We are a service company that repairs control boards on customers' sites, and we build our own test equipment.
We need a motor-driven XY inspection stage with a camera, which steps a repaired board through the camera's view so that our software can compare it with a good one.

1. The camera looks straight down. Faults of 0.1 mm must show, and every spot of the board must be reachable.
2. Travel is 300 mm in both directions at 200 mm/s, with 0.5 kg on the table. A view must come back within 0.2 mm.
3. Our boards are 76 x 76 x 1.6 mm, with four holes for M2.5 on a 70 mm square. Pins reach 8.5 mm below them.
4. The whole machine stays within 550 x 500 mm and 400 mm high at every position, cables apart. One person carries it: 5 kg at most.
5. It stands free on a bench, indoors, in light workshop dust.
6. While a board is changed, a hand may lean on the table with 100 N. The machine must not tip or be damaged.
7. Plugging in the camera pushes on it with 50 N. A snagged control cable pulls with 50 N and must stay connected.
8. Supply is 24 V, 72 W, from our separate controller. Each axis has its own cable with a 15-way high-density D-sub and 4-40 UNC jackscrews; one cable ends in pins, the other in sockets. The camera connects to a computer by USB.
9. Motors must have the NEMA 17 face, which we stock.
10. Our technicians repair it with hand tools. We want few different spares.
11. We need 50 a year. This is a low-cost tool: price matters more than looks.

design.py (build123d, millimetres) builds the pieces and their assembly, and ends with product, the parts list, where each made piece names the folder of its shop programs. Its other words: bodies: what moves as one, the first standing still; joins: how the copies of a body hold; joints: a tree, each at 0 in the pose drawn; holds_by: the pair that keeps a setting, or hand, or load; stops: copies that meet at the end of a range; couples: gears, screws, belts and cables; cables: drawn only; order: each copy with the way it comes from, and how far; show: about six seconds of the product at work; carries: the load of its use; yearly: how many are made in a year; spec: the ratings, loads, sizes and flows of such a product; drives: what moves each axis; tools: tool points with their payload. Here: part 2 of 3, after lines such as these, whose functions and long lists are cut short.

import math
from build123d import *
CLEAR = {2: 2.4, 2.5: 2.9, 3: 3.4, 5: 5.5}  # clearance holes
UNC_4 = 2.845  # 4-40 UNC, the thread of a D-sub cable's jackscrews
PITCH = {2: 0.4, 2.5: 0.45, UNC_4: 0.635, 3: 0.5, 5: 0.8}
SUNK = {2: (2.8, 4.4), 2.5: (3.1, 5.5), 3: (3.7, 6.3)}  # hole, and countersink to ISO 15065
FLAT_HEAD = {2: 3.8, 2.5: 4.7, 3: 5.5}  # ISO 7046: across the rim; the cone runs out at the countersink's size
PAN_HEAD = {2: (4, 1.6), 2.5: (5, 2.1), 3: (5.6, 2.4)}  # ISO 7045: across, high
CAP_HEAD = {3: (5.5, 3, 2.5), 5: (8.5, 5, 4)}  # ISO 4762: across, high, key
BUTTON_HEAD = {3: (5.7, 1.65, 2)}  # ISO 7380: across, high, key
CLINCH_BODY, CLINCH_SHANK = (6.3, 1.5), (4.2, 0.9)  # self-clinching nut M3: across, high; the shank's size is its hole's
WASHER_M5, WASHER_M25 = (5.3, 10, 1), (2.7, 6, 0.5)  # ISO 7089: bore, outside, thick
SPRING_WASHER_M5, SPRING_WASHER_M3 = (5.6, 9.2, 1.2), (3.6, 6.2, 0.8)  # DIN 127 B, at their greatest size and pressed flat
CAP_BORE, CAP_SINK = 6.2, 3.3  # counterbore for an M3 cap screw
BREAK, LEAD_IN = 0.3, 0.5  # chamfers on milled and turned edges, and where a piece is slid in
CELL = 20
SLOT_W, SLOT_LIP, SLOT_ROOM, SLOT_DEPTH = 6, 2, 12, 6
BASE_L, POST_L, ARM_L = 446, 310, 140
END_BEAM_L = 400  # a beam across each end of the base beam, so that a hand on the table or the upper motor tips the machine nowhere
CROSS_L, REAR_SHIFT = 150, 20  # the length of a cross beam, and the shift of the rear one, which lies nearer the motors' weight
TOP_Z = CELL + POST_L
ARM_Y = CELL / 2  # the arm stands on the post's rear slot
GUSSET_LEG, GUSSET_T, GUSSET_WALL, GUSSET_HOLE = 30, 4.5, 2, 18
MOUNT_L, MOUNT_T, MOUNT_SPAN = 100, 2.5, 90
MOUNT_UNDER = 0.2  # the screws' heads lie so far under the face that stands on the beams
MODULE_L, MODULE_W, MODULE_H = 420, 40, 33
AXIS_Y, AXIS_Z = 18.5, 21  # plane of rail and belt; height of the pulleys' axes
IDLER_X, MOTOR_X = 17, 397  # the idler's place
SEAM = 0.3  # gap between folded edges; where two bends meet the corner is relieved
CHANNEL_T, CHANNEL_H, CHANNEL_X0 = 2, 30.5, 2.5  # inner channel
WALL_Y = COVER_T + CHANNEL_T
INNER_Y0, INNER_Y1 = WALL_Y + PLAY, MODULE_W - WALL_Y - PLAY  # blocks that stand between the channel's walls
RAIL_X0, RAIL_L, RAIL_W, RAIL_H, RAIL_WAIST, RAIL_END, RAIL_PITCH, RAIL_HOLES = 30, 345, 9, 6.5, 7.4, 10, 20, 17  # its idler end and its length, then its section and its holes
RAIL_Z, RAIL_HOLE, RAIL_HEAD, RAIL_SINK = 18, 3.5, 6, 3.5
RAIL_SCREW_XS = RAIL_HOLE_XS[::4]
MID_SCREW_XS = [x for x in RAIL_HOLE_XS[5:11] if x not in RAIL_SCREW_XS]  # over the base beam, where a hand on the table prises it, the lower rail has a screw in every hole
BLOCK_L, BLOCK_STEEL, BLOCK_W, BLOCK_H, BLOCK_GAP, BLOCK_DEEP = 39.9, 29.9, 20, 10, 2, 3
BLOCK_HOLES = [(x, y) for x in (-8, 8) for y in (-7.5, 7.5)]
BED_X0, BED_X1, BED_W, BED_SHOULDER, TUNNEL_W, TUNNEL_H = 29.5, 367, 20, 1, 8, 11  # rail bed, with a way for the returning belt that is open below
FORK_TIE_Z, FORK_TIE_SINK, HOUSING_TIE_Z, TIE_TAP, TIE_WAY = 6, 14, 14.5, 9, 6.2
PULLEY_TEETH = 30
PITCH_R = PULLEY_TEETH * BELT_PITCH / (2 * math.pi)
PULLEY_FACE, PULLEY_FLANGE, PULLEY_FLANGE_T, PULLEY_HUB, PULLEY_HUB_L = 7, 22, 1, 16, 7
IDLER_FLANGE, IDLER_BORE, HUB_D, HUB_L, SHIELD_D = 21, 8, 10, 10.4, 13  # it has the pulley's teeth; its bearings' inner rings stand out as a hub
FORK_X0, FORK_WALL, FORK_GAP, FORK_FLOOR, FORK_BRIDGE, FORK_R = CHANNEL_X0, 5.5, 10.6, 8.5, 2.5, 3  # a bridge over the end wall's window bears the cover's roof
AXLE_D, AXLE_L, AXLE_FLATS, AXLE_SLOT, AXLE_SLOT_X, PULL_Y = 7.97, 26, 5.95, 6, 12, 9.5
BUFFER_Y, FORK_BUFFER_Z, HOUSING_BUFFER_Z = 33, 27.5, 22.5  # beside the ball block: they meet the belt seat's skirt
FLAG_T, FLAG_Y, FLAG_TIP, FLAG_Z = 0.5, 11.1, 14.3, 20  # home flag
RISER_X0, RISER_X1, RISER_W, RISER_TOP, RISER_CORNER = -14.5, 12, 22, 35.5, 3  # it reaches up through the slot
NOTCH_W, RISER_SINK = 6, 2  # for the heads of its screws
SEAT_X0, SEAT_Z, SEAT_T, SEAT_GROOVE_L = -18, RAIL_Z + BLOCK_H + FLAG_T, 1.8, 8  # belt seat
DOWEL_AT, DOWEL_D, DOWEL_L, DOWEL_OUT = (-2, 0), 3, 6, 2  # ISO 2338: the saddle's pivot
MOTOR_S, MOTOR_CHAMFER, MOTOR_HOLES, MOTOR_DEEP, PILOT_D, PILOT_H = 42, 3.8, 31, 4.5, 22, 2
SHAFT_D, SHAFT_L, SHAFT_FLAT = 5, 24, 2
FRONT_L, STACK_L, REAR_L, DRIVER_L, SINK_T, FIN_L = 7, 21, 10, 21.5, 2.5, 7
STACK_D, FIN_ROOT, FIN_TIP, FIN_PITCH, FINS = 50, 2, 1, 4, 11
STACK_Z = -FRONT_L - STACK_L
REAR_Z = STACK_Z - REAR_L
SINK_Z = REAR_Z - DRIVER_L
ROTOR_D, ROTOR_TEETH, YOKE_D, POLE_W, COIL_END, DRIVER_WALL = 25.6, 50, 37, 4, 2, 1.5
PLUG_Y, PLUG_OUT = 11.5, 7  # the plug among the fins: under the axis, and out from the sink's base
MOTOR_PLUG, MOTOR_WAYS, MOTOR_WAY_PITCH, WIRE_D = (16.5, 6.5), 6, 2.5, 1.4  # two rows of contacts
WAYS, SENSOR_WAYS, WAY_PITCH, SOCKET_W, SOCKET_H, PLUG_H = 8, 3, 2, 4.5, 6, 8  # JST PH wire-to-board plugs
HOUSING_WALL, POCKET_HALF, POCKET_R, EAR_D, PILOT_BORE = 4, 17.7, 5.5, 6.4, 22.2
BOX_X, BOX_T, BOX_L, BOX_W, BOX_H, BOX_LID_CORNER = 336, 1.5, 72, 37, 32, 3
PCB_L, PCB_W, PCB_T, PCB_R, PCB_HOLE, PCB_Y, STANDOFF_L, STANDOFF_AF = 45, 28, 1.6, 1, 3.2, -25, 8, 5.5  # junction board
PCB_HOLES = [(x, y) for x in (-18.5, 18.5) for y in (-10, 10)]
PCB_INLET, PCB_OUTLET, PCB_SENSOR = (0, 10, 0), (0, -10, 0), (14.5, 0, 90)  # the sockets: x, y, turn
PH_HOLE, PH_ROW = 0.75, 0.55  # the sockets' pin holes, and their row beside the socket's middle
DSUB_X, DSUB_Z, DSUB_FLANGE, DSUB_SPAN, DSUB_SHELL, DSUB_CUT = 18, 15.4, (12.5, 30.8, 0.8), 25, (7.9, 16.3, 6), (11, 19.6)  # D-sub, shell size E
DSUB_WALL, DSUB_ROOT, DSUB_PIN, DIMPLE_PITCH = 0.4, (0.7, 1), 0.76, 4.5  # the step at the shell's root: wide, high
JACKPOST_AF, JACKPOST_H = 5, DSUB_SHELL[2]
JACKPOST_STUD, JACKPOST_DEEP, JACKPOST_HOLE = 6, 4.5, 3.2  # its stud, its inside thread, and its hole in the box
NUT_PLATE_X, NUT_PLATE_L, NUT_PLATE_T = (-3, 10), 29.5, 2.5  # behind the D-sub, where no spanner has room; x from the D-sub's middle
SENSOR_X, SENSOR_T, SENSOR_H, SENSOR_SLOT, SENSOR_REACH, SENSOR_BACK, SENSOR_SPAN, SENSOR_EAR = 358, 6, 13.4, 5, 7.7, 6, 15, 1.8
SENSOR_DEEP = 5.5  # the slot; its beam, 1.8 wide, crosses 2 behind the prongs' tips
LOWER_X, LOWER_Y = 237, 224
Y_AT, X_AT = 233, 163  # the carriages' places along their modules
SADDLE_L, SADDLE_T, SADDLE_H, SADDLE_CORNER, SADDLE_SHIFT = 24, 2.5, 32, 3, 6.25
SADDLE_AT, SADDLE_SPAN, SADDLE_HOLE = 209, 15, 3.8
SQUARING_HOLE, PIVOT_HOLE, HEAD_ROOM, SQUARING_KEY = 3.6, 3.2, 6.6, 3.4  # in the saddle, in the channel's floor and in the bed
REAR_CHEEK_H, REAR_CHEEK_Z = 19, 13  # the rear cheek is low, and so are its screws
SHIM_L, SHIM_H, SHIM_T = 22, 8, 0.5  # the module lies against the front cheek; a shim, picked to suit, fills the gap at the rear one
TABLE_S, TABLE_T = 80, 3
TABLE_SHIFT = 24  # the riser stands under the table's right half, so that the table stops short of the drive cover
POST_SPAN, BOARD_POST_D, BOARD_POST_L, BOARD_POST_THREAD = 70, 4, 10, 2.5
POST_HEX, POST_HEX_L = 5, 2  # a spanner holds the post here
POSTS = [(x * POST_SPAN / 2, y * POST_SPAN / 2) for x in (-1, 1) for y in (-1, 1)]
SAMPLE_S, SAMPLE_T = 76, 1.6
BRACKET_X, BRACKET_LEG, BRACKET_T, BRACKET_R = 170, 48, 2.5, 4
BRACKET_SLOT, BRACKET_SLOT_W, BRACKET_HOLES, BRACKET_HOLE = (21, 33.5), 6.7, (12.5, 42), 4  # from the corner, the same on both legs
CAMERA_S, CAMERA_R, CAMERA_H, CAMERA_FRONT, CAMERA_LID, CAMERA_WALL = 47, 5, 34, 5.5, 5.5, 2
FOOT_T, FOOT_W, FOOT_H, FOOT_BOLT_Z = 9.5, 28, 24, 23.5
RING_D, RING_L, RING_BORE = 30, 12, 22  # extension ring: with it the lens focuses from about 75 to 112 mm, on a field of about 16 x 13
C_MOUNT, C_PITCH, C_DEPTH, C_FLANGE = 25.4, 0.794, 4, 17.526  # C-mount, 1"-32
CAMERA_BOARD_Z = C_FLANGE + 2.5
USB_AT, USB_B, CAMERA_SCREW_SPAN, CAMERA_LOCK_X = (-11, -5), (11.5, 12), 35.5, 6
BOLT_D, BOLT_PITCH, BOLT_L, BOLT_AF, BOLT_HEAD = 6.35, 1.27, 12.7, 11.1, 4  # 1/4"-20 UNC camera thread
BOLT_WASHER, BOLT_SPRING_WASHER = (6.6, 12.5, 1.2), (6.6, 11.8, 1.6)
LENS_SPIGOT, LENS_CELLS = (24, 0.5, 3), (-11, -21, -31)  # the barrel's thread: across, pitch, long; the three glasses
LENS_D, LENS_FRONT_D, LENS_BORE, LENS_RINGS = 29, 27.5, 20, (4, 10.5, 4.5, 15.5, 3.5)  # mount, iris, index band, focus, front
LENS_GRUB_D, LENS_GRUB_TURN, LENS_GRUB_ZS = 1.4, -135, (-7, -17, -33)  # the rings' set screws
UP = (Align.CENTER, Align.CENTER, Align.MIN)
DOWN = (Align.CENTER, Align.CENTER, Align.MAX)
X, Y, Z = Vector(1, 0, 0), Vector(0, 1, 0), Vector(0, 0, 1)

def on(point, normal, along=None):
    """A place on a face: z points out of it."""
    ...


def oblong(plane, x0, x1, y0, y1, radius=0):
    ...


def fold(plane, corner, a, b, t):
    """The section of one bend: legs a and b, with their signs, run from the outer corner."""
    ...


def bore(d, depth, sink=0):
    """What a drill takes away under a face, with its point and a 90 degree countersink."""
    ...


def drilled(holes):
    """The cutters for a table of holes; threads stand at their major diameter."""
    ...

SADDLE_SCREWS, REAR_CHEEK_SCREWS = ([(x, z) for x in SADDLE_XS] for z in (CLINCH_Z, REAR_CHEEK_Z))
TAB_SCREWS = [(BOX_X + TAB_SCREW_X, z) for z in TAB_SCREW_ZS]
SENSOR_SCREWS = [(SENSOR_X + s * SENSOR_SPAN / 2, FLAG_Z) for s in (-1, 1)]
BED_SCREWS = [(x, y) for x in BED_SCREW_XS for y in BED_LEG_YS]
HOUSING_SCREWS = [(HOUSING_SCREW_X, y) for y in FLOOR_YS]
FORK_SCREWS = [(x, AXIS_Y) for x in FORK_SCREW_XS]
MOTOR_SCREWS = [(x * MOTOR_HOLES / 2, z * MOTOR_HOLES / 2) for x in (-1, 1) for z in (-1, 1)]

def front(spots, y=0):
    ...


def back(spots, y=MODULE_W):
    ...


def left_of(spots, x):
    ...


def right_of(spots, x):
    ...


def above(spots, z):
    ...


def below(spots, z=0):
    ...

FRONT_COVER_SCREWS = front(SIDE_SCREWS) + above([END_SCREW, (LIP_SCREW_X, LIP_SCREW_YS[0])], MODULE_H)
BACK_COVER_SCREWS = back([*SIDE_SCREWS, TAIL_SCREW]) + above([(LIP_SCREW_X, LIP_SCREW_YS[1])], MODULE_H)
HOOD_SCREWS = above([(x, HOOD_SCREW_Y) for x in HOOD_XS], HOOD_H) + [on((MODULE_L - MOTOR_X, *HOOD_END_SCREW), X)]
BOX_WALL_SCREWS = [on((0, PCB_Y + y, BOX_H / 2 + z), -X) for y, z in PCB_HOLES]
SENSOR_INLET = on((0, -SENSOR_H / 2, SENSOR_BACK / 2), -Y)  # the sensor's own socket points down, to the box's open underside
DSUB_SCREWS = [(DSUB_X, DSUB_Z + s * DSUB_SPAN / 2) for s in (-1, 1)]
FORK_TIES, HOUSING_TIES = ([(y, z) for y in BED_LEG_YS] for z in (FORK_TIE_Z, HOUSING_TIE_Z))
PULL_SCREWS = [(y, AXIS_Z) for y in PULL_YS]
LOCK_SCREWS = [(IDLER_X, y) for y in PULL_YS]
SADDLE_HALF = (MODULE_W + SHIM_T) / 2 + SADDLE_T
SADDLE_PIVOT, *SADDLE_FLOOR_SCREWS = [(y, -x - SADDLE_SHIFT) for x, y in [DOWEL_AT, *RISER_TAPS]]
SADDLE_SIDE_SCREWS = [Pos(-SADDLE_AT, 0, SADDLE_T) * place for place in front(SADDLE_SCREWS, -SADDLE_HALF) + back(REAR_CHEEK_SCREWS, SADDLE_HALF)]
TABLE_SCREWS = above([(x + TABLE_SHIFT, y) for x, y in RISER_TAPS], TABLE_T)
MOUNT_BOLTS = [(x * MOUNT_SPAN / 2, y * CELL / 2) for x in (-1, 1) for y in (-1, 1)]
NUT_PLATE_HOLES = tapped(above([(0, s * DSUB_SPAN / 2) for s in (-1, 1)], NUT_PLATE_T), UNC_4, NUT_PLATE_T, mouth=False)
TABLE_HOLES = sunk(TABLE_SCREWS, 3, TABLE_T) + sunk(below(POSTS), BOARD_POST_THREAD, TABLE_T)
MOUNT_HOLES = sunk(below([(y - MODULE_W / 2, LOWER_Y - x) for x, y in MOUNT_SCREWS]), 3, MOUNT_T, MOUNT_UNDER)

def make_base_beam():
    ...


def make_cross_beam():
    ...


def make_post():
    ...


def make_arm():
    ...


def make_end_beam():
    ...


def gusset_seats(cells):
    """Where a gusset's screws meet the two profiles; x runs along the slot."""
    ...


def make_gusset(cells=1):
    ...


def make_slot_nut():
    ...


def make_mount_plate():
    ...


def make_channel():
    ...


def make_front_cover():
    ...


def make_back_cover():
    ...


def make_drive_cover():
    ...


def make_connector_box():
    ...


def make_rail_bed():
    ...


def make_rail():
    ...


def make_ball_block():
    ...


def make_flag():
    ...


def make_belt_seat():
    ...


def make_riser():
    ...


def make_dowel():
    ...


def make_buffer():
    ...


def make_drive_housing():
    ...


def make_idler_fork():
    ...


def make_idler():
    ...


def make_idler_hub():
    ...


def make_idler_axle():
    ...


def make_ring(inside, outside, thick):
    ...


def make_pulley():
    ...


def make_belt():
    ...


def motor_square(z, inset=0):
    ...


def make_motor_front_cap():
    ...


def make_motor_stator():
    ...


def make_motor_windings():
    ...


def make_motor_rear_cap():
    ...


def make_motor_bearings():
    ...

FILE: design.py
def make_motor_rotor():
    with BuildPart() as rotor:
        for z, phase in ((STACK_Z + 0.5, 0), (-FRONT_L - 9.5, 180 / ROTOR_TEETH)):  # two cups, half a tooth apart
            with BuildSketch(Plane.XY.offset(z)):
                Circle(ROTOR_D / 2)
                with PolarLocations(ROTOR_D / 2, ROTOR_TEETH, phase):
                    Rectangle(1.4, 0.9, mode=Mode.SUBTRACT)
            extrude(amount=9)
        with Locations((0, 0, STACK_Z + STACK_L / 2)):
            Cylinder(ROTOR_D / 2 - 1.5, 2)  # magnet
            Cylinder(3.5, STACK_L + 2 * COIL_END + 0.9)  # shoulders for the bearings
        with Locations((0, 0, SHAFT_L)):
            Cylinder(SHAFT_D / 2, SHAFT_L - REAR_Z, align=DOWN)
        chamfer(rotor.edges().sort_by(Axis.Z)[-1], BREAK)
        with Locations((0, 0, REAR_Z)):
            Cylinder(3, 2, align=DOWN)  # the encoder's magnet
        extrude(oblong(Plane.XY.offset(PILOT_H + 1), SHAFT_FLAT, SHAFT_D, -SHAFT_D, SHAFT_D), SHAFT_L, mode=Mode.SUBTRACT)
    return rotor.part


def driver_room(z):
    with BuildSketch(Plane.XY.offset(z)) as room:
        Rectangle(MOTOR_S - 2 * DRIVER_WALL, MOTOR_S - 2 * DRIVER_WALL)
        with GridLocations(MOTOR_HOLES + 4, MOTOR_HOLES + 4, 2, 2):
            RectangleRounded(10, 10, 2.5, mode=Mode.SUBTRACT)
    return room.sketch


def make_driver_case():
    with BuildPart() as case:
        extrude(motor_square(REAR_Z), -DRIVER_L)
        chamfer([e for f in case.faces().filter_by(Axis.Z) for e in f.outer_wire().edges()], BREAK)
        extrude(driver_room(REAR_Z), -DRIVER_L, mode=Mode.SUBTRACT)
    return case.part


def make_driver_boards():
    with BuildPart() as boards:  # encoder and logic on the first board, the bridges on the second, against the heat sink
        for z in (REAR_Z - 4.5, SINK_Z + 4.5):
            extrude(driver_room(z), -1.5)
        with Locations((0, 0, REAR_Z - 4.5)):
            Box(5, 5, 1.2, align=UP)
        with Locations((0, 0, REAR_Z - 6)):
            Box(12, 12, 1.5, align=DOWN)
            with Locations((15, 0), (-15, 0)):
                Box(4, 16, DRIVER_L - 10.5, align=DOWN)
        with Locations((0, -12, SINK_Z + 4.5)):
            Cylinder(4, 8, align=UP)
        with Locations((-7, -3, SINK_Z), (7, -3, SINK_Z)):
            Box(10, 12, 3, align=UP)
    return boards.part


def make_heat_sink():
    root, narrow, wide = SINK_Z - SINK_T, (FIN_PITCH - FIN_ROOT) / 2, (FIN_PITCH - FIN_TIP) / 2
    with BuildPart() as sink:
        extrude(motor_square(SINK_Z), -SINK_T - FIN_L)
        with BuildSketch(Plane.XZ):  # the fins taper
            with Locations((0, root)):
                with GridLocations(FIN_PITCH, 1, FINS - 1, 1):
                    Polygon((narrow, 0), (-narrow, 0), (-wide, -FIN_L), (wide, -FIN_L), align=None)
        extrude(amount=MOTOR_S / 2, both=True, mode=Mode.SUBTRACT)
        with Locations((0, PLUG_Y + 4, root)):
            Box(5 * FIN_PITCH + 2 * narrow, 18, FIN_L, align=DOWN, mode=Mode.SUBTRACT)
        with Locations((0, PLUG_Y, SINK_Z)):
            Box(*MOTOR_PLUG, SINK_T, align=DOWN, mode=Mode.SUBTRACT)
    return sink.part


def make_tie_screws():
    with BuildPart() as screws:
        with Locations(*[(x, y, -MOTOR_DEEP) for x, y in MOTOR_SCREWS]):
            Cylinder(3 / 2, SINK_T - SINK_Z - MOTOR_DEEP, align=DOWN)
    return screws.part


def make_motor_plug():
    long, wide = MOTOR_PLUG
    with BuildPart() as plug:
        with Locations((0, PLUG_Y, SINK_Z + 3)):
            Box(long, wide, 3 + SINK_T + PLUG_OUT, align=DOWN)
        with Locations((0, PLUG_Y, SINK_Z - SINK_T - PLUG_OUT)):
            Box(long + 2, wide, 1, align=UP)
            with Locations((-5, -wide / 2), (5, -wide / 2)):  # the keys
                Box(2, 2, PLUG_OUT - 1, align=UP)
    return plug.part


# ================================================================ module: electrics
def make_junction_board():
    with BuildPart() as board:
        extrude(oblong(Plane.XY, -PCB_L / 2, PCB_L / 2, -PCB_W / 2, PCB_W / 2, PCB_R), PCB_T)
        with Locations(*PCB_HOLES):
            Hole(PCB_HOLE / 2)
        for (x, y, turn), ways in ((PCB_INLET, WAYS), (PCB_OUTLET, WAYS), (PCB_SENSOR, SENSOR_WAYS)):
            with Locations(Location((x, y), turn) * Pos(0, PH_ROW)):
                with GridLocations(WAY_PITCH, 1, ways, 1):
                    Hole(PH_HOLE / 2)
    return board.part


def plug_length(ways):
    return (ways - 1) * WAY_PITCH + 3.9


def make_socket(ways):
    with BuildPart() as socket:
        Box(plug_length(ways), SOCKET_W, SOCKET_H, align=UP)
        with Locations((0, 0, 1.5)):
            Box(plug_length(ways) - 1, SOCKET_W - 1, SOCKET_H, align=UP, mode=Mode.SUBTRACT)
            with Locations((0, SOCKET_W / 2, 1)):  # keyway
                Box(plug_length(ways) - 5, 1, SOCKET_H, align=UP, mode=Mode.SUBTRACT)
    return socket.part


def make_plug(ways):
    with BuildPart() as plug:
        with Locations((0, 0, 1.5)):
            Box(plug_length(ways) - 1, SOCKET_W - 1, PLUG_H - 1.5, align=UP)
            with Locations((0, SOCKET_W / 2 - 0.5, 1)):  # key
                Box(plug_length(ways) - 5.2, 1, PLUG_H - 2.5, align=UP)
        with Locations((0, 0, PLUG_H)):
            Box(plug_length(ways), SOCKET_W - 1, 1, align=DOWN)
    return plug.part


def make_standoff():
    with BuildPart() as standoff:
        Cylinder(0.59 * STANDOFF_AF, STANDOFF_L, align=UP)
        chamfer(standoff.edges().filter_by(GeomType.CIRCLE), 0.08 * STANDOFF_AF)
        with BuildSketch():
            RegularPolygon(STANDOFF_AF / 2, 6, major_radius=False, rotation=30)
        extrude(amount=STANDOFF_L, mode=Mode.INTERSECT)
        Hole(3 / 2)
    return standoff.part


def d_shape(z, inset=0):
    w, long = DSUB_SHELL[0] - 2 * inset, DSUB_SHELL[1] + 0.6 - 2 * inset
    with BuildSketch(Plane.XY.offset(z)) as shape:
        Trapezoid(long, w, 80, rotation=90)
        fillet(shape.vertices(), 2.4 - inset)
    return shape.sketch


def make_dsub_shell(male=False):
    """A plug's shell goes over a socket's, and grips it by three dimples a side."""
    (w, long, t), outside = DSUB_FLANGE, -DSUB_WALL * male
    with BuildPart() as shell:
        extrude(oblong(Plane.XY, -w / 2, w / 2, -long / 2, long / 2, 1), t)
        extrude(d_shape(t, outside), DSUB_SHELL[2])
        extrude(d_shape(t, outside - DSUB_ROOT[0]), DSUB_ROOT[1])
        extrude(oblong(Plane.XY, -DSUB_CUT[0] / 2 + SEAM, DSUB_CUT[0] / 2 - SEAM, -DSUB_CUT[1] / 2 + SEAM, DSUB_CUT[1] / 2 - SEAM, 2.5), -4)
        extrude(d_shape(-4, DSUB_WALL), t + 4, mode=Mode.SUBTRACT)
        extrude(d_shape(t, outside + DSUB_WALL), DSUB_SHELL[2], mode=Mode.SUBTRACT)
        with Locations((0, -DSUB_SPAN / 2), (0, DSUB_SPAN / 2)):
            Hole(3.05 / 2)
        if male:
            dimples, flank = [(k * DIMPLE_PITCH, t + DSUB_SHELL[2] / 2) for k in (-1, 0, 1)], DSUB_SHELL[0] / 2 + DSUB_WALL
            with Locations(*left_of(dimples, -flank), *right_of(dimples, flank)):
                Cone(0.3, 0.7, 0.25, align=DOWN, mode=Mode.SUBTRACT)
    return shell.part


def dsub_contacts(z):
    return [(row * 1.98, (k - 2) * 2.29 + (0.57 if row else -0.57), z) for row in (-1, 0, 1) for k in range(5)]


def make_dsub_insert(male=False):
    face = DSUB_FLANGE[2] + DSUB_SHELL[2] * (not male)
    with BuildPart() as insert:
        extrude(d_shape(-6, DSUB_WALL), face + 6)
        with Locations(*dsub_contacts(face)):
            Cylinder(DSUB_PIN / 2 if male else 0.55, 4, align=DOWN, mode=Mode.SUBTRACT)
    return insert.part


def make_dsub_pins():
    with BuildPart() as pins:
        with Locations(*dsub_contacts(DSUB_FLANGE[2] - 4)):
            Cylinder(DSUB_PIN / 2, 4 + DSUB_SHELL[2] - 0.6, align=UP)
    return pins.part


def make_nut_plate():
    with BuildPart() as plate:  # it slides in from the box's open side, round the wired socket
        extrude(oblong(Plane.XY, *NUT_PLATE_X, -NUT_PLATE_L / 2, NUT_PLATE_L / 2, 1), NUT_PLATE_T)
        extrude(oblong(Plane.XY, -DSUB_CUT[0], DSUB_CUT[0] / 2, -DSUB_CUT[1] / 2, DSUB_CUT[1] / 2, 2), NUT_PLATE_T, mode=Mode.SUBTRACT)
        add(drilled(NUT_PLATE_HOLES), mode=Mode.SUBTRACT)
    return plate.part


def make_home_sensor():
    with BuildPart() as sensor:  # z points out of the module's wall
        with Locations((0, 0, SENSOR_BACK)):
            Box(SENSOR_T, SENSOR_H, SENSOR_BACK + SENSOR_REACH, align=DOWN)
        with Locations((0, 0, SENSOR_DEEP - SENSOR_REACH)):
            Box(SENSOR_T, SENSOR_SLOT, SENSOR_REACH, align=DOWN, mode=Mode.SUBTRACT)
        with BuildSketch():
            SlotCenterToCenter(SENSOR_SPAN, 6)
            with GridLocations(SENSOR_SPAN, 1, 2, 1):
                Circle(CLEAR[2] / 2, mode=Mode.SUBTRACT)
        extrude(amount=SENSOR_EAR)
        with Locations(SENSOR_INLET):
            add(make_socket(SENSOR_WAYS))
    return sensor.part


# ================================================================ saddle and table
def make_saddle():
    t = SADDLE_T
    with BuildPart() as saddle:
        for side, high in ((1, REAR_CHEEK_H), (-1, SADDLE_H)):
            extrude(fold(Plane.YZ, (side * SADDLE_HALF, 0), -side * SADDLE_HALF, t + high, t), SADDLE_L / 2, both=True)
            chamfer(saddle.edges().filter_by(Axis.Y).group_by(Axis.Z)[-1], SADDLE_CORNER)
        with Locations(*SADDLE_SIDE_SCREWS):
            Hole(SADDLE_HOLE / 2, t)
        with Locations(*SADDLE_FLOOR_SCREWS):
            Hole(SQUARING_HOLE / 2, t)
        with Locations(SADDLE_PIVOT):
            Hole(PIVOT_HOLE / 2, t)
    return saddle.part


def make_shim():
    with BuildPart() as shim:  # its slots drop over the two screws
        with BuildSketch():
            RectangleRounded(SHIM_L, SHIM_H, 0.5)
            with Locations((0, SHIM_H / 2)):
                with GridLocations(SADDLE_SPAN, 1, 2, 1):
                    SlotCenterToCenter(SHIM_H, SADDLE_HOLE, rotation=90, mode=Mode.SUBTRACT)
        extrude(amount=SHIM_T)
    return shim.part


def make_table():
    with BuildPart() as table:
        extrude(oblong(Plane.XY, -TABLE_S / 2, TABLE_S / 2, -TABLE_S / 2, TABLE_S / 2, 1), TABLE_T)
        add(drilled(TABLE_HOLES), mode=Mode.SUBTRACT)
    return table.part


def make_board_post():
    with BuildPart() as post:  # the board lies on its hexagon, at z = 0
        extrude(hexagon(POST_HEX, 0), POST_HEX_L)
        Cylinder(BOARD_POST_D / 2, BOARD_POST_L, align=UP)
        Hole(BOARD_POST_THREAD / 2)
    return post.part


# ================================================================ the sample under inspection: its underside lies on z = 0
SAMPLE_CHIPS = [(1, -11.5, 14, 14, 1.6), (7.5, 17, 7.6, 17.5, 2.6), (26, 17, 7.6, 17.5, 2.6), (-20, 0.3, 17.5, 7.5, 2.4), (31, -19.7, 9.5, 6, 2)]  # x, y, long, wide, high
SAMPLE_HEADERS = [(3, -31, 20, 2), (-33, -11, 2, 10)]  # x, y, columns, rows; they point down
SAMPLE_DIP, SAMPLE_REGULATOR, SAMPLE_USB, SAMPLE_CRYSTAL, SAMPLE_CAN = (19.6, -19.3), (-20, -20), (-30, 22.7), (-28.7, 11), (19, -8)
SAMPLE_JUMPERS = {"red": [(32.5, -1, 90), (35.3, -1, 90), (-27.5, -18, 90)], "blue": [(34, -10, 0)], "black": [(-27.5, -12.5, 90)]}
SAMPLE_PASSIVES = [(11, 3), (26, 3), (28.5, -2.5), (32, -27.5), (27, -27.5), (-22.5, 8), (-26.5, 15.5)]
SAMPLE_BARE_PINS, SAMPLE_SMALL_CAN, SAMPLE_VIA = (34, -5.5), (-11.5, -15.5), (-10.5, -26)
INCH_GRID = 2.54


def make_sample_board():
    with BuildPart() as board:
        extrude(oblong(Plane.XY, -SAMPLE_S / 2, SAMPLE_S / 2, -SAMPLE_S / 2, SAMPLE_S / 2, 1), SAMPLE_T)
        with Locations(*POSTS):
            Hole(CLEAR[2.5] / 2)
        with Locations((6, 34)):
            with GridLocations(INCH_GRID, INCH_GRID, 17, 2):
                Hole(0.5)
        with Locations((-24, -26)):
            with GridLocations(INCH_GRID, 1, 3, 1):
                Hole(0.6)
        with Locations(SAMPLE_VIA):
            Hole(0.6)
    return board.part


def jumper_places(*colours):
    return [Location((x, y, SAMPLE_T), (0, 0, turn)) for colour in colours for x, y, turn in SAMPLE_JUMPERS[colour]]


def make_sample_chips():
    with BuildPart() as chips:
        for x, y, long, wide, high in SAMPLE_CHIPS:
            with Locations((x, y, SAMPLE_T)):
                Box(long, wide, high, align=UP)
        with Locations((*SAMPLE_DIP, SAMPLE_T)):
            Box(10, 10, 4.5, align=UP)
            Box(6.4, 9.4, 8.4, align=UP)
        with Locations((*SAMPLE_REGULATOR, SAMPLE_T)):
            Box(10, 2, 13, align=UP)
            with Locations((0, -2)):
                Box(10, 4, 8, align=UP)
        with Locations((*SAMPLE_CAN, SAMPLE_T)):
            Box(6.6, 6.6, 1, align=UP)
        with Locations(*above(SAMPLE_PASSIVES, SAMPLE_T)):
            Box(2, 1.2, 0.6, align=UP)
        with Locations((*SAMPLE_BARE_PINS, SAMPLE_T)):
            Box(2 * INCH_GRID, INCH_GRID, 2.5, align=UP)
        with Locations(*jumper_places("black")):
            Box(2 * INCH_GRID, 2.4, 9, align=UP)
        for x, y, columns, rows in SAMPLE_HEADERS:
            with Locations((x, y)):
                Box(columns * INCH_GRID, rows * INCH_GRID, 2.5, align=DOWN)
    return chips.part


def make_sample_metal():
    with BuildPart() as metal:
        with Locations((*SAMPLE_USB, SAMPLE_T)):
            Box(16, 12, 11, align=UP)
            with Locations((-4, 0, 5.5)):
                Box(8, 8.5, 7.8, mode=Mode.SUBTRACT)
        with BuildSketch(Plane.XY.offset(SAMPLE_T)):
            with Locations(SAMPLE_CRYSTAL):
                SlotOverall(11, 4.5)
        extrude(amount=3.5)
        with Locations((*SAMPLE_CAN, SAMPLE_T + 1)):
            Cylinder(3.1, 5, align=UP)
        with Locations((*SAMPLE_SMALL_CAN, SAMPLE_T)):
            Cylinder(2, 3, align=UP)
        with Locations((*SAMPLE_BARE_PINS, SAMPLE_T + 2.5)):
            with GridLocations(INCH_GRID, 1, 2, 1):
                Box(0.6, 0.6, 6, align=UP)
        with Locations((*SAMPLE_DIP, SAMPLE_T + 4.5)):  # the legs of the chip in its socket
            with GridLocations(7, INCH_GRID, 2, 4):
                Box(0.6, 1.2, 2.5, align=UP)
        with BuildSketch(Plane.XY.offset(SAMPLE_T)):  # leads and solder joints
            for x, y, long, wide, high in SAMPLE_CHIPS:
                with Locations((x, y)):
                    if long >= wide:
                        with GridLocations(1.27, wide + 1.6, int(long / 1.27), 2):
                            Rectangle(0.6, 1.6)
                    if wide >= long:
                        with GridLocations(long + 1.6, 1.27, 2, int(wide / 1.27)):
                            Rectangle(1.6, 0.6)
            for x, y, columns, rows in SAMPLE_HEADERS:
                with Locations((x, y)):
                    with GridLocations(INCH_GRID, INCH_GRID, columns, rows):
                        Circle(0.7)
        extrude(amount=0.8)
        with BuildSketch(Plane.XY.offset(-2.5)):
            for x, y, columns, rows in SAMPLE_HEADERS:
                with Locations((x, y)):
                    with GridLocations(INCH_GRID, INCH_GRID, columns, rows):
                        Circle(0.4)
        extrude(amount=-6)
    return metal.part


def make_sample_jumpers(colour):
    with BuildPart() as jumpers:
        with Locations(*jumper_places(colour)):
            Box(2 * INCH_GRID, 2.4, 9, align=UP)
    return jumpers.part


# ================================================================ camera: its axis is z, its front plate's face lies on z = 0
def make_camera_bracket():
    with BuildPart() as bracket:
        extrude(fold(Plane.XZ, (0, 0), -BRACKET_LEG, -BRACKET_LEG, BRACKET_T), CELL / 2, both=True)
        fillet(bracket.edges().filter_by(Axis.Z).group_by(Axis.X)[0] + bracket.edges().filter_by(Axis.X).group_by(Axis.Z)[0], BRACKET_R)
        for leg in (Plane((0, 0, 0), -X, Z), Plane((0, 0, 0), -Z, X)):
            with BuildSketch(leg):
                with Locations((sum(BRACKET_SLOT) / 2, 0)):
                    SlotCenterToCenter(BRACKET_SLOT[1] - BRACKET_SLOT[0], BRACKET_SLOT_W)
                with Locations(*[(at, 0) for at in BRACKET_HOLES]):
                    Circle(BRACKET_HOLE / 2)
            extrude(amount=-BRACKET_T, mode=Mode.SUBTRACT)
    return bracket.part


def camera_square(z, inset=0):
    half = CAMERA_S / 2 - inset
    return oblong(Plane.XY.offset(z), -half, half, -half, half, CAMERA_R - inset)

def make_camera_case():
    high = CAMERA_H - CAMERA_LID - CAMERA_FRONT
    with BuildPart() as case:
        extrude(camera_square(CAMERA_FRONT), high)
        chamfer(case.faces().filter_by(Axis.Z).edges(), BREAK)
        extrude(oblong(Plane.XY.offset(CAMERA_FRONT + 1), -CAMERA_S / 2 - FOOT_T, 0, -FOOT_W / 2, FOOT_W / 2, 1.5), FOOT_H)
        extrude(camera_square(CAMERA_FRONT + high), CAMERA_LID, mode=Mode.SUBTRACT)
        extrude(camera_square(CAMERA_FRONT, CAMERA_WALL), high, mode=Mode.SUBTRACT)
        with Locations(on((-CAMERA_S / 2 - FOOT_T, 0, FOOT_BOLT_Z), -X)):
            Cylinder(BOLT_D / 2, FOOT_T, align=DOWN, mode=Mode.SUBTRACT)
    return case.part


def make_camera_front():
    with BuildPart() as plate:
        extrude(camera_square(0), CAMERA_FRONT)
        fillet(plate.faces().sort_by(Axis.Z)[0].edges(), 1)
        Cylinder(C_MOUNT / 2, C_DEPTH + 0.5, align=UP, mode=Mode.SUBTRACT)
        Hole(10)
        with Locations(*front([(CAMERA_LOCK_X, CAMERA_FRONT / 2)], -CAMERA_S / 2)):  # the mount's set screw
            Cylinder(1.2, 1.5, align=DOWN, mode=Mode.SUBTRACT)
    return plate.part


def make_extension_ring():
    with BuildPart() as ring:
        Cylinder(RING_D / 2, RING_L, align=DOWN)
        Cylinder(C_MOUNT / 2, C_DEPTH, align=UP)
        with Locations((0, 0, -RING_L)):
            Cylinder(C_MOUNT / 2, C_DEPTH + 1, align=UP, mode=Mode.SUBTRACT)
        with Locations((0, 0, 5 - RING_L)):  # grip groove
            Torus(RING_D / 2, 0.4, mode=Mode.SUBTRACT)
        Hole(RING_BORE / 2)
    return ring.part


def make_camera_lid():
    with BuildPart() as lid:
        extrude(camera_square(CAMERA_H), -CAMERA_LID)
        fillet(lid.faces().sort_by(Axis.Z)[-1].edges(), 0.8)
        chamfer(lid.faces().sort_by(Axis.Z)[0].edges(), BREAK)
        extrude(camera_square(CAMERA_H, 1.8), -0.8, mode=Mode.SUBTRACT)
        extrude(camera_square(CAMERA_H - 0.8 - CAMERA_WALL, CAMERA_WALL), -CAMERA_LID, mode=Mode.SUBTRACT)
        with Locations((*USB_AT, CAMERA_H)):
            Box(*USB_B, CAMERA_LID, align=DOWN, mode=Mode.SUBTRACT)
    return lid.part


def make_camera_screws():
    with BuildPart() as screws:
        with Locations(*above([(0, -CAMERA_SCREW_SPAN / 2), (0, CAMERA_SCREW_SPAN / 2)], CAMERA_H - 0.8), *below([(4, 3 - CAMERA_S / 2), (-4, CAMERA_S / 2 - 3)])):
            Sphere(2, arc_size1=0, align=UP)
            with Locations((0, 0, 2)):
                Box(2.4, 0.5, 2, mode=Mode.SUBTRACT)
                Box(0.5, 2.4, 2, mode=Mode.SUBTRACT)
    return screws.part


def make_camera_board():
    with BuildPart() as board:  # image sensor below, USB controller above
        extrude(camera_square(CAMERA_BOARD_Z, CAMERA_WALL), -1.5)
        with Locations((0, 0, CAMERA_BOARD_Z - 1.5)):
            Box(14, 14, 2, align=DOWN)
        with Locations((6, 4, CAMERA_BOARD_Z)):
            Box(12, 12, 1.5, align=UP)
    return board.part


def make_camera_filter():
    with BuildPart() as glass:  # infrared filter
        with Locations((0, 0, CAMERA_FRONT)):
            Cylinder(10, 1, align=DOWN)
    return glass.part


def make_camera_socket():
    with BuildPart() as socket:  # USB type B
        with Locations((*USB_AT, CAMERA_H)):
            Box(*USB_B, CAMERA_H - CAMERA_BOARD_Z, align=DOWN)
        with BuildSketch(Plane.XY.offset(CAMERA_H)) as mouth:
            with Locations(USB_AT):
                Rectangle(7.8, 8.5)
            chamfer(mouth.vertices().group_by(Axis.X)[-1], 1.5)
            with Locations(USB_AT):
                Rectangle(3.2, 5.6, mode=Mode.SUBTRACT)
        extrude(amount=-9, mode=Mode.SUBTRACT)
    return socket.part


def make_lens_mount():
    with BuildPart() as mount:  # its flange lies on z = 0
        Cylinder(C_MOUNT / 2, C_DEPTH, align=UP)
        Cylinder(LENS_D / 2, LENS_RINGS[0], align=DOWN)
        Cylinder(LENS_SPIGOT[0] / 2, LENS_RINGS[0] + LENS_SPIGOT[2], align=DOWN)
        Hole(LENS_BORE / 2 - 2)
        with Locations(on((-LENS_D / 2, 0, -LENS_RINGS[0] / 2), -X)):
            Cylinder(0.9, 1, align=DOWN, mode=Mode.SUBTRACT)
    return mount.part


def make_lens_barrel():
    with BuildPart() as barrel:
        z = -LENS_RINGS[0]
        for long, d in zip(LENS_RINGS[1:], (LENS_D, LENS_D, LENS_D, LENS_FRONT_D)):
            with BuildSketch(Plane.XZ) as ring:
                add(oblong(Plane.XY, LENS_BORE / 2, d / 2, z - long, z))
                chamfer(ring.vertices().group_by(Axis.X)[-1], BREAK)
            revolve(axis=Axis.Z)
            z -= long
        Cylinder(LENS_SPIGOT[0] / 2, LENS_RINGS[0] + LENS_SPIGOT[2] + 1, align=DOWN, mode=Mode.SUBTRACT)
        add(make_lens_glass(), mode=Mode.SUBTRACT)
        with Locations(Rot(0, 0, -30) * on((LENS_D / 2, 0, -LENS_RINGS[0] - 4), X)):  # the iris ring's lock screw
            Cylinder(1.5, 3)
        with Locations(*[Rot(0, 0, LENS_GRUB_TURN) * on((LENS_D / 2, 0, z), X) for z in LENS_GRUB_ZS]):
            Cylinder(LENS_GRUB_D / 2, 0.8, align=DOWN, mode=Mode.SUBTRACT)
    return barrel.part


def make_lens_glass():
    r = LENS_BORE / 2 + 1
    with BuildPart() as glass:
        for z in LENS_CELLS:
            with BuildSketch(Plane.XZ):
                with BuildLine():
                    RadiusArc((0, z + 2.5), (r, z + 1), 34)
                    RadiusArc((r, z - 1), (0, z - 2.5), 34)
                    Line((r, z + 1), (r, z - 1))
                    Line((0, z - 2.5), (0, z + 2.5))
                make_face()
            revolve(axis=Axis.Z)
    return glass.part


# ================================================================ fasteners: the bearing face lies on z = 0, the shank points down
def shank(d, length):
    with BuildPart() as rod:
        Cylinder(d / 2, length, align=DOWN)
        chamfer(rod.edges().sort_by(Axis.Z)[0], 0.12 * d)
    return rod.part


def cross_recess(d, top):
    with BuildPart() as recess:
        with Locations((0, 0, top)):
            Box(d, 0.24 * d, 0.4 * d, align=DOWN)
            Box(0.24 * d, d, 0.4 * d, align=DOWN)
            Cone(0.2 * d, 0.5 * d, 0.4 * d, align=DOWN, mode=Mode.INTERSECT)
    return recess.part


def hexagon(flats, z):
    with BuildSketch(Plane.XY.offset(z)) as key:
        RegularPolygon(flats / 2, 6, major_radius=False)
    return key.sketch


def make_pan_screw(d, length):
    across, high = PAN_HEAD[d]
    with BuildPart() as screw:
        Cylinder(across / 2, high, align=UP)
        fillet(screw.edges().sort_by(Axis.Z)[-1], high / 2)
        add(shank(d, length))
        add(cross_recess(d, high), mode=Mode.SUBTRACT)
    return screw.part


def make_flat_screw(d, length):
    rim, cone = FLAT_HEAD[d], SUNK[d][1]
    with BuildPart() as screw:
        Cone(d / 2, cone / 2, (cone - d) / 2, align=DOWN)
        Cylinder(rim / 2, length, align=DOWN, mode=Mode.INTERSECT)
        add(shank(d, length))
        add(cross_recess(d, 0), mode=Mode.SUBTRACT)
    return screw.part


def make_cap_screw(d, length):
    across, high, key = CAP_HEAD[d]
    with BuildPart() as screw:
        Cylinder(across / 2, high, align=UP)
        chamfer(screw.edges().sort_by(Axis.Z)[-1], d / 10)
        add(shank(d, length))
        extrude(hexagon(key, high), -0.55 * high, mode=Mode.SUBTRACT)
    return screw.part


def make_button_screw(d, length):
    across, high, key = BUTTON_HEAD[d]
    with BuildPart() as screw:
        with BuildSketch(Plane.XZ):
            with BuildLine():
                Polyline((0.65 * key, high), (0, high), (0, 0), (across / 2, 0), (across / 2, 0.15 * high))
                RadiusArc((0.65 * key, high), (across / 2, 0.15 * high), 0.6 * across)
            make_face()
        revolve(axis=Axis.Z)
        add(shank(d, length))
        extrude(hexagon(key, high), -0.7 * high, mode=Mode.SUBTRACT)
    return screw.part


def make_set_screw(d, length):
    with BuildPart() as screw:
        add(shank(d, length))
        extrude(hexagon(d / 2, 0), -2, mode=Mode.SUBTRACT)
    return screw.part


def make_clinch_nut():
    with BuildPart() as nut:
        Cylinder(CLINCH_BODY[0] / 2, CLINCH_BODY[1], align=UP)
        Cylinder(CLINCH_SHANK[0] / 2, CLINCH_SHANK[1], align=DOWN)
        Hole(3 / 2)
    return nut.part


def make_jackpost():
    with BuildPart() as post:
        extrude(hexagon(JACKPOST_AF, 0), JACKPOST_H)
        Cone(JACKPOST_AF / 2 + 1.7 * JACKPOST_H, JACKPOST_AF / 2 - 0.2, JACKPOST_H, align=UP, mode=Mode.INTERSECT)
        add(shank(UNC_4, JACKPOST_STUD))
        with Locations((0, 0, JACKPOST_H)):
            add(bore(UNC_4, JACKPOST_DEEP, UNC_4 + BREAK), mode=Mode.SUBTRACT)
    return post.part


def make_camera_bolt():
    with BuildPart() as bolt:
        extrude(hexagon(BOLT_AF, 0), BOLT_HEAD)
        Cone(BOLT_AF / 2 + 1.7 * BOLT_HEAD, BOLT_AF / 2 - 0.2, BOLT_HEAD, align=UP, mode=Mode.INTERSECT)
        add(shank(BOLT_D, BOLT_L))
    return bolt.part


def make_spring_washer(inside, outside, thick):
    with BuildPart() as washer:
        add(make_ring(inside, outside, thick))
        with Locations(Location((outside / 2, 0, thick / 2), (30, 0, 0))):
            Box(outside / 2, 0.3, 4 * thick, mode=Mode.SUBTRACT)
    return washer.part


# ================================================================ places
def lifted(places, z):
    return [place * Pos(0, 0, z) for place in places]


def each(frames, places):
    return [frame * place for frame in frames for place in places]


LOWER = Location((LOWER_X, LOWER_Y, CELL + MOUNT_T), (0, 0, -90))
SADDLE = Pos(LOWER_X + AXIS_Y, LOWER_Y - Y_AT + SADDLE_SHIFT, CELL + MOUNT_T + RISER_TOP)
UPPER = SADDLE * Pos(-SADDLE_AT, SADDLE_T - SADDLE_HALF, SADDLE_T)
MODULES = [LOWER, UPPER]
CARRIAGES = [LOWER * Pos(Y_AT, AXIS_Y, 0), UPPER * Pos(X_AT, AXIS_Y, 0)]
DRIVES = each(MODULES, [Pos(MOTOR_X, 0, 0)])
MOTORS = each(MODULES, [on((MOTOR_X, INNER_Y0, AXIS_Z), Y)])
PULLEYS = lifted(MOTORS, AXIS_Y - INNER_Y0 - PULLEY_HUB_L - PULLEY_FLANGE_T - PULLEY_FACE / 2)
IDLERS = each(MODULES, [on((IDLER_X, AXIS_Y, AXIS_Z), Y)])
BOXES = each(MODULES, [Pos(BOX_X, 0, 0)])
PCB_IN_BOX = on((BOX_T + STANDOFF_L, PCB_Y, BOX_H / 2), X)
PCBS = each(BOXES, [PCB_IN_BOX])
LOOM_SOCKETS, SENSOR_SOCKET = ([Location((x, y, PCB_T), (0, 0, turn)) for x, y, turn in spots] for spots in ([PCB_INLET, PCB_OUTLET], [PCB_SENSOR]))
DSUBS = each(BOXES, front([(DSUB_X, DSUB_Z)], -BOX_L))
RAIL_SEATS, MID_SEATS = (above([(x, AXIS_Y) for x in xs], RAIL_Z + RAIL_H - RAIL_SINK) for xs in (RAIL_SCREW_XS, MID_SCREW_XS))
SENSOR_AT = on((SENSOR_X, 0, FLAG_Z), -Y)
TAB_SEATS, WALL_SEATS = front(TAB_SCREWS, -BOX_T), each([Pos(BOX_X, 0, 0)], BOX_WALL_SCREWS)
SADDLE_SEATS = each([SADDLE], SADDLE_SIDE_SCREWS)
BUFFERS = right_of([(BUFFER_Y, FORK_BUFFER_Z)], BED_X0) + left_of([(BUFFER_Y, HOUSING_BUFFER_Z)], BED_X1)
TABLE = CARRIAGES[1] * Pos(-TABLE_SHIFT, 0, RISER_TOP)
SAMPLE = TABLE * Pos(0, 0, TABLE_T + BOARD_POST_L)
MOUNT = Pos(LOWER_X + MODULE_W / 2, 0, CELL)
FOOT_GUSSET = Pos(CELL, 0, CELL)
GUSSETS = [on((CELL, ARM_Y, TOP_Z - CELL), -Z, X), on((LOWER_X, -CELL, CELL / 2), -Y, -X), on((LOWER_X + REAR_SHIFT, CELL, CELL / 2), Y, -X)]  # under the arm; at the front and the rear cross beam
GUSSET_SEATS = each([FOOT_GUSSET], gusset_seats(2)) + each(GUSSETS, gusset_seats(1))
END_BEAMS = [on((x, -END_BEAM_L / 2, CELL / 2), Y, X) for x in (-CELL / 2, BASE_L + CELL / 2)]
END_GUSSETS = [on((x, side * CELL, CELL / 2), Y * side, inward) for x, inward in ((0, X), (BASE_L, -X)) for side in (-1, 1)]
END_SEATS = each(END_GUSSETS, gusset_seats(1))
MOUNT_SEATS = each([MOUNT], above(MOUNT_BOLTS, 0))
BRACKET = Pos(BRACKET_X, ARM_Y, TOP_Z - CELL)
BRACKET_SEATS = each([BRACKET], below([(-at, 0) for at in BRACKET_SLOT]))
BOLT = BRACKET * on((-BRACKET_T, 0, -BRACKET_SLOT[1]), -X)
CAMERA = BRACKET * Pos(FOOT_T + CAMERA_S / 2, 0, -BRACKET_SLOT[1] - FOOT_BOLT_Z)
LENS = CAMERA * Pos(0, 0, -RING_L)


def copies(part, places):
    return [place * part for place in places]


if __name__ == "__main__":
    assembly = Compound(children=[
        on((0, 0, CELL / 2), X, Z) * make_base_beam(),  # Base beam-1
        *copies(make_cross_beam(), [on((LOWER_X + CELL + shift, side * CELL, CELL / 2), Y * side, Z) for side, shift in ((-1, 0), (1, REAR_SHIFT))]),  # Cross beam
        Pos(CELL / 2, 0, CELL) * make_post(),  # Post-1
        on((CELL, ARM_Y, TOP_Z - CELL / 2), X, Z) * make_arm(),  # Arm-1
        *copies(make_end_beam(), END_BEAMS),  # End beam
        FOOT_GUSSET * make_gusset(2),  # Wide gusset-1
        *copies(make_gusset(), GUSSETS + END_GUSSETS),  # Gusset
        *copies(make_slot_nut(), lifted(GUSSET_SEATS + MOUNT_SEATS + BRACKET_SEATS + END_SEATS, -SLOT_LIP)),  # Slot nut
        *copies(make_cap_screw(5, 10), lifted(GUSSET_SEATS + END_SEATS, GUSSET_T)),  # Gusset screw
        MOUNT * make_mount_plate(),  # Mount plate-1
        *copies(make_flat_screw(3, 10), lifted([MOUNT * hole["at"] for hole in MOUNT_HOLES], -MOUNT_UNDER)),  # Mount screw
        *copies(make_ring(*WASHER_M5), lifted(MOUNT_SEATS, MOUNT_T) + lifted(BRACKET_SEATS, BRACKET_T)),  # Frame washer
        *copies(make_spring_washer(*SPRING_WASHER_M5), lifted(lifted(MOUNT_SEATS, MOUNT_T) + lifted(BRACKET_SEATS, BRACKET_T), WASHER_M5[2])),  # Frame spring washer
        *copies(make_cap_screw(5, 10), lifted(MOUNT_SEATS, MOUNT_T + WASHER_M5[2] + SPRING_WASHER_M5[2])),  # Mount bolt
        *copies(make_channel(), MODULES),  # Channel
        *copies(make_clinch_nut(), each(MODULES, back(SADDLE_SCREWS + TAB_SCREWS, WALL_Y) + front(REAR_CHEEK_SCREWS, MODULE_W - WALL_Y))),  # Clinch nut
        *copies(make_rail_bed(), each(MODULES, [Pos(0, AXIS_Y, CHANNEL_T)])),  # Rail bed
        *copies(make_cap_screw(3, 20), each(MODULES, left_of(FORK_TIES, FORK_X0 + FORK_TIE_SINK) + right_of(HOUSING_TIES, MOTOR_X - POCKET_HALF))),  # Tie screw
        *copies(make_button_screw(3, 8), each(MODULES, below(BED_SCREWS + HOUSING_SCREWS + FORK_SCREWS))),  # Floor screw
        *copies(make_spring_washer(*SPRING_WASHER_M3), each(MODULES, TAB_SEATS + WALL_SEATS) + SADDLE_SEATS),  # Module spring washer
        *copies(make_rail(), each(MODULES, [Pos(RAIL_X0, AXIS_Y, RAIL_Z)])),  # Rail
        *copies(make_pan_screw(3, 8), each(MODULES, RAIL_SEATS) + each([LOWER], MID_SEATS)),  # Rail screw
        *copies(make_ball_block(), lifted(CARRIAGES, RAIL_Z)),  # Ball block
        *copies(make_flag(), lifted(CARRIAGES, RAIL_Z + BLOCK_H)),  # Flag
        *copies(make_belt_seat(), lifted(CARRIAGES, SEAT_Z)),  # Belt seat
        *copies(make_riser(), lifted(CARRIAGES, SEAT_Z + SEAT_T)),  # Riser
        *copies(make_button_screw(3, 8), each(CARRIAGES, above(BLOCK_HOLES, RISER_TOP - RISER_SINK))),  # Riser screw
        CARRIAGES[0] * Pos(*DOWEL_AT, RISER_TOP + DOWEL_OUT - DOWEL_L) * make_dowel(),  # Dowel-1
        *copies(make_belt(), each(MODULES, front([(IDLER_X, AXIS_Z)], AXIS_Y))),  # Belt
        *copies(make_drive_housing(), DRIVES),  # Drive housing
        *copies(make_motor_front_cap(), MOTORS),  # Motor front cap
        *copies(make_motor_stator(), MOTORS),  # Motor stator
        *copies(make_motor_windings(), MOTORS),  # Motor windings
        *copies(make_motor_rear_cap(), MOTORS),  # Motor rear cap
        *copies(make_motor_bearings(), MOTORS),  # Motor bearings
        *copies(make_motor_rotor(), MOTORS),  # Motor rotor
        *copies(make_driver_case(), MOTORS),  # Driver case
        *copies(make_driver_boards(), MOTORS),  # Driver boards
        *copies(make_heat_sink(), MOTORS),  # Heat sink
        *copies(make_tie_screws(), MOTORS),  # Motor ties
        *copies(make_motor_plug(), MOTORS),  # Motor plug
        *copies(make_cap_screw(3, 8), each(MOTORS, above(MOTOR_SCREWS, HOUSING_WALL))),  # Motor screw
        *copies(make_pulley(), PULLEYS),  # Pulley
        *copies(make_set_screw(3, 5), each(PULLEYS, [on((SHAFT_FLAT + 5, 0, PULLEY_HUB_L / 2), X), on((0, SHAFT_D / 2 + 5, PULLEY_HUB_L / 2), Y)])),  # Set screw
        *copies(make_idler_fork(), MODULES),  # Idler fork
        *copies(make_idler(), IDLERS),  # Idler
        *copies(make_idler_hub(), IDLERS),  # Idler hub
        *copies(make_idler_axle(), IDLERS),  # Idler axle
        *copies(make_cap_screw(3, 16), each(MODULES, left_of(PULL_SCREWS, FORK_X0 + CAP_SINK))),  # Tension screw
        *copies(make_set_screw(3, 5), each(MODULES, above(LOCK_SCREWS, AXIS_Z + AXLE_FLATS / 2 + 5))),  # Lock screw
        *copies(make_buffer(), each(MODULES, BUFFERS)),  # Buffer
        *copies(make_front_cover(), MODULES),  # Front cover
        *copies(make_back_cover(), MODULES),  # Back cover
        *copies(make_drive_cover(), DRIVES),  # Drive cover
        *copies(make_flat_screw(2, 4), each(MODULES, FRONT_COVER_SCREWS + BACK_COVER_SCREWS + each([Pos(MOTOR_X, 0, 0)], HOOD_SCREWS))),  # Cover screw
        *copies(make_home_sensor(), each(MODULES, [SENSOR_AT])),  # Home sensor
        *copies(make_plug(SENSOR_WAYS), each(MODULES, [SENSOR_AT * SENSOR_INLET])),  # Lead plug
        *copies(make_pan_screw(2, 5), each(MODULES, front(SENSOR_SCREWS, -SENSOR_EAR))),  # Sensor screw
        *copies(make_connector_box(), BOXES),  # Connector box
        *copies(make_pan_screw(3, 8), each(MODULES, lifted(TAB_SEATS, SPRING_WASHER_M3[2]))),  # Box screw
        *copies(make_standoff(), each(PCBS, above(PCB_HOLES, -STANDOFF_L))),  # Standoff
        *copies(make_pan_screw(3, 6), each(MODULES, lifted(WALL_SEATS, SPRING_WASHER_M3[2]))),  # Wall screw
        *copies(make_pan_screw(3, 5), each(PCBS, above(PCB_HOLES, PCB_T))),  # Standoff screw
        *copies(make_junction_board(), PCBS),  # Junction board
        *copies(make_socket(WAYS), each(PCBS, LOOM_SOCKETS)),  # Loom socket
        *copies(make_plug(WAYS), each(PCBS, LOOM_SOCKETS)),  # Loom plug
        *copies(make_socket(SENSOR_WAYS), each(PCBS, SENSOR_SOCKET)),  # Sensor socket
        *copies(make_plug(SENSOR_WAYS), each(PCBS, SENSOR_SOCKET)),  # Sensor plug
        DSUBS[0] * make_dsub_shell(),  # D-sub shell-1
        DSUBS[0] * make_dsub_insert(),  # D-sub insert-1
        DSUBS[1] * make_dsub_shell(male=True),  # D-sub plug shell-1
        DSUBS[1] * make_dsub_insert(male=True),  # D-sub plug insert-1
        DSUBS[1] * make_dsub_pins(),  # D-sub plug pins-1
        *copies(make_jackpost(), each(BOXES, front(DSUB_SCREWS, -BOX_L - DSUB_FLANGE[2]))),  # D-sub jackpost
        *copies(make_nut_plate(), lifted(DSUBS, -BOX_T - NUT_PLATE_T)),  # Nut plate
        SADDLE * make_saddle(),  # Saddle-1
        UPPER * on((SADDLE_AT, MODULE_W, REAR_CHEEK_Z), Y) * make_shim(),  # Shim-1
        *copies(make_button_screw(3, 6), each([SADDLE], above(SADDLE_FLOOR_SCREWS, SADDLE_T))),  # Squaring screw
        *copies(make_pan_screw(3, 10), lifted(SADDLE_SEATS, SPRING_WASHER_M3[2])),  # Saddle screw
        *copies(make_flat_screw(3, 6), each([TABLE], TABLE_SCREWS)),  # Carriage screw
        TABLE * make_table(),  # Table-1
        *copies(make_board_post(), each([SAMPLE], below(POSTS))),  # Board post
        *copies(make_flat_screw(2.5, 6), each([TABLE], below(POSTS))),  # Post screw
        SAMPLE * make_sample_board(),  # Sample board-1
        SAMPLE * make_sample_chips(),  # Sample chips-1
        SAMPLE * make_sample_metal(),  # Sample metal-1
        SAMPLE * make_sample_jumpers("red"),  # Sample red jumpers-1
        SAMPLE * make_sample_jumpers("blue"),  # Sample blue jumper-1
        *copies(make_ring(*WASHER_M25), each([SAMPLE], above(POSTS, SAMPLE_T))),  # Sample washer
        *copies(make_pan_screw(2.5, 6), each([SAMPLE], above(POSTS, SAMPLE_T + WASHER_M25[2]))),  # Sample screw
        BRACKET * make_camera_bracket(),  # Camera bracket-1
        *copies(make_cap_screw(5, 10), lifted(BRACKET_SEATS, BRACKET_T + WASHER_M5[2] + SPRING_WASHER_M5[2])),  # Bracket screw
        BOLT * make_ring(*BOLT_WASHER),  # Camera washer-1
        BOLT * Pos(0, 0, BOLT_WASHER[2]) * make_spring_washer(*BOLT_SPRING_WASHER),  # Camera spring washer-1
        BOLT * Pos(0, 0, BOLT_WASHER[2] + BOLT_SPRING_WASHER[2]) * make_camera_bolt(),  # Camera bolt-1
        CAMERA * make_camera_case(),  # Camera case-1
        CAMERA * make_camera_front(),  # Camera front-1
        CAMERA * make_camera_lid(),  # Camera lid-1
        CAMERA * make_camera_screws(),  # Camera screws-1
        CAMERA * make_camera_board(),  # Camera board-1
        CAMERA * make_camera_filter(),  # Camera filter-1
        CAMERA * make_camera_socket(),  # Camera socket-1
        CAMERA * make_extension_ring(),  # Extension ring-1
        LENS * make_lens_mount(),  # Lens mount-1
        LENS * make_lens_barrel(),  # Lens barrel-1
        LENS * make_lens_glass(),  # Lens glass-1
    ])


# ================================================================ the product
def named(piece, *numbers):
    return [f"{piece}-{n}" for n in numbers]


def of(k, piece, count=1):
    """The copies of a piece in module k: 1 is the lower, 2 the upper."""
    return named(piece, *range((k - 1) * count + 1, k * count + 1))


def all_of(k, pieces):
    return [copy for piece in pieces for copy in of(k, piece)]


def spot(place, x=0, y=0, z=0):
    return [round(v, 3) for v in (place * Pos(x, y, z)).position]


def way(place, x=0, y=0, z=0):
    return [round(v, 3) for v in ((place * Pos(x, y, z)).position - place.position).normalized()]


def thread(d, start, end, male=False, pitch=None):
    return {"male": male, "d": d, "pitch": pitch or PITCH[d], "from": list(start), "to": list(end)}


def lens_thread(male):
    d, pitch, long = LENS_SPIGOT
    return thread(d, (0, 0, -LENS_RINGS[0]), (0, 0, -LENS_RINGS[0] - long - (not male)), male, pitch)


def made(folder, material, finish):
    return {"folder": folder, "material": material, "finish": finish}


def bought(name, material, finish, grams, **more):
    return {"bought": name, "material": material, "finish": finish, "grams": grams, **more}


def standard(name):
    return {"bought": name, "finish": "stainless steel"}


def flat_screw(d, length):
    head = (SUNK[d][1] - d) / 2
    return bought(f"countersunk screw ISO 7046 M{d}x{length}, cross recess", "stainless steel 304", "stainless steel", round(0.007 * d * d * length, 2), threads=[thread(d, (0, 0, -head), (0, 0, -length), True)])


def put(names, toward, travel):
    return {"put": names, "from": toward, "travel": travel}


PROFILE, SHEET, BAR = "aluminium 6063-T6", "aluminium 5052-H32", "aluminium 6061-T6"
STAINLESS, STAINLESS_SHEET = "stainless steel 303", "stainless steel 304"
MOTOR = "NEMA 17 stepper motor with integrated driver, 42 x 69, D shaft 5, 24 V 1.5 A, 0.36 N m"
GUIDE = f"profile rail and carriage miniature 9, long, {RAIL_L} long, 2.55 kN"
IDLER_UNIT = f"timing belt idler GT2, {PULLEY_TEETH} teeth, 6 mm belt, on two ball bearings with extended inner rings, bore {IDLER_BORE}"
CAMERA_UNIT = "USB camera 1.3 megapixel, C-mount, 5 V 0.2 A"
LENS_UNIT = "C-mount lens 35 mm f/2"
SAMPLE_UNIT = "populated circuit board 76 x 76, the sample under inspection"
DSUB, DSUB_PLUG = "D-sub panel socket DE-15, 15 contacts, 3 A", "D-sub panel plug DE-15, 15 pins, 3 A"
DSUB_PIECES = {1: ["D-sub shell-1", "D-sub insert-1"], 2: ["D-sub plug shell-1", "D-sub plug insert-1", "D-sub plug pins-1"]}  # the two axes' cables can't be swapped
LOOM_PAIR, SENSOR_PAIR = "JST PH wire-to-board connector, 8 ways, 2 A", "JST PH wire-to-board connector, 3 ways, 2 A"
MOTOR_PIECES = ["Motor front cap", "Motor stator", "Motor windings", "Motor rear cap", "Motor bearings", "Driver case", "Driver boards", "Heat sink", "Motor ties", "Motor plug"]
CAMERA_PIECES = ["Camera case", "Camera front", "Camera lid", "Camera screws", "Camera board", "Camera filter", "Camera socket"]
LENS_PIECES = ["Lens mount", "Lens barrel", "Lens glass"]
SAMPLE_PIECES = ["Sample board", "Sample chips", "Sample metal", "Sample red jumpers", "Sample blue jumper"]
AXES = {1: "Y", 2: "X"}
BASES = {1: "frame", 2: "Y carriage"}
TRAVEL = {1: Y_AT, 2: X_AT}
MOTOR_WIRES = [("#e8e8e8", None), ("#d8508a", None), ("#128060", None), ("#5a9be0", None), ("#f08a20", 3), ("#181818", 2),  # colour, and the junction board's pin
               ("#b01828", 1), ("#d8b820", 4), ("#6a3a20", 5), ("#7a3fa0", 6), ("#2040b0", 7), ("#b8bcc4", 8)]
MID_SCREWS = named("Rail screw", 11, 12, 13, 14, 15)
SADDLE_WASHERS = named("Module spring washer", 13, 14, 15, 16)
HOLDING_TORQUE = 0.336  # the motor's 0.36 at 1.5 A, with its driver set to 1.4 A
PEAK_FORCE = HOLDING_TORQUE * 1000 / PITCH_R


def module_body(k):
    ones = ["Channel", "Rail bed", "Rail", "Belt", "Drive housing", *MOTOR_PIECES, "Idler fork", "Idler axle", "Idler hub", "Front cover", "Back cover",
            "Drive cover", "Home sensor", "Lead plug", "Connector box", "Junction board", "Sensor socket", "Sensor plug", "Nut plate"]
    many = {"Floor screw": 12, "Tie screw": 4, "Rail screw": 5, "Motor screw": 4, "Tension screw": 2, "Lock screw": 2, "Buffer": 2, "Cover screw": 11, "Sensor screw": 2, "Box screw": 2,
            "Standoff": 4, "Wall screw": 4, "Standoff screw": 4, "Loom socket": 2, "Loom plug": 2, "D-sub jackpost": 2, "Clinch nut": 6, "Module spring washer": 6}
    return all_of(k, ones) + DSUB_PIECES[k] + [copy for piece, count in many.items() for copy in of(k, piece, count)]


def carriage_body(k):
    return all_of(k, ["Ball block", "Flag", "Belt seat", "Riser"]) + of(k, "Riser screw", 4)
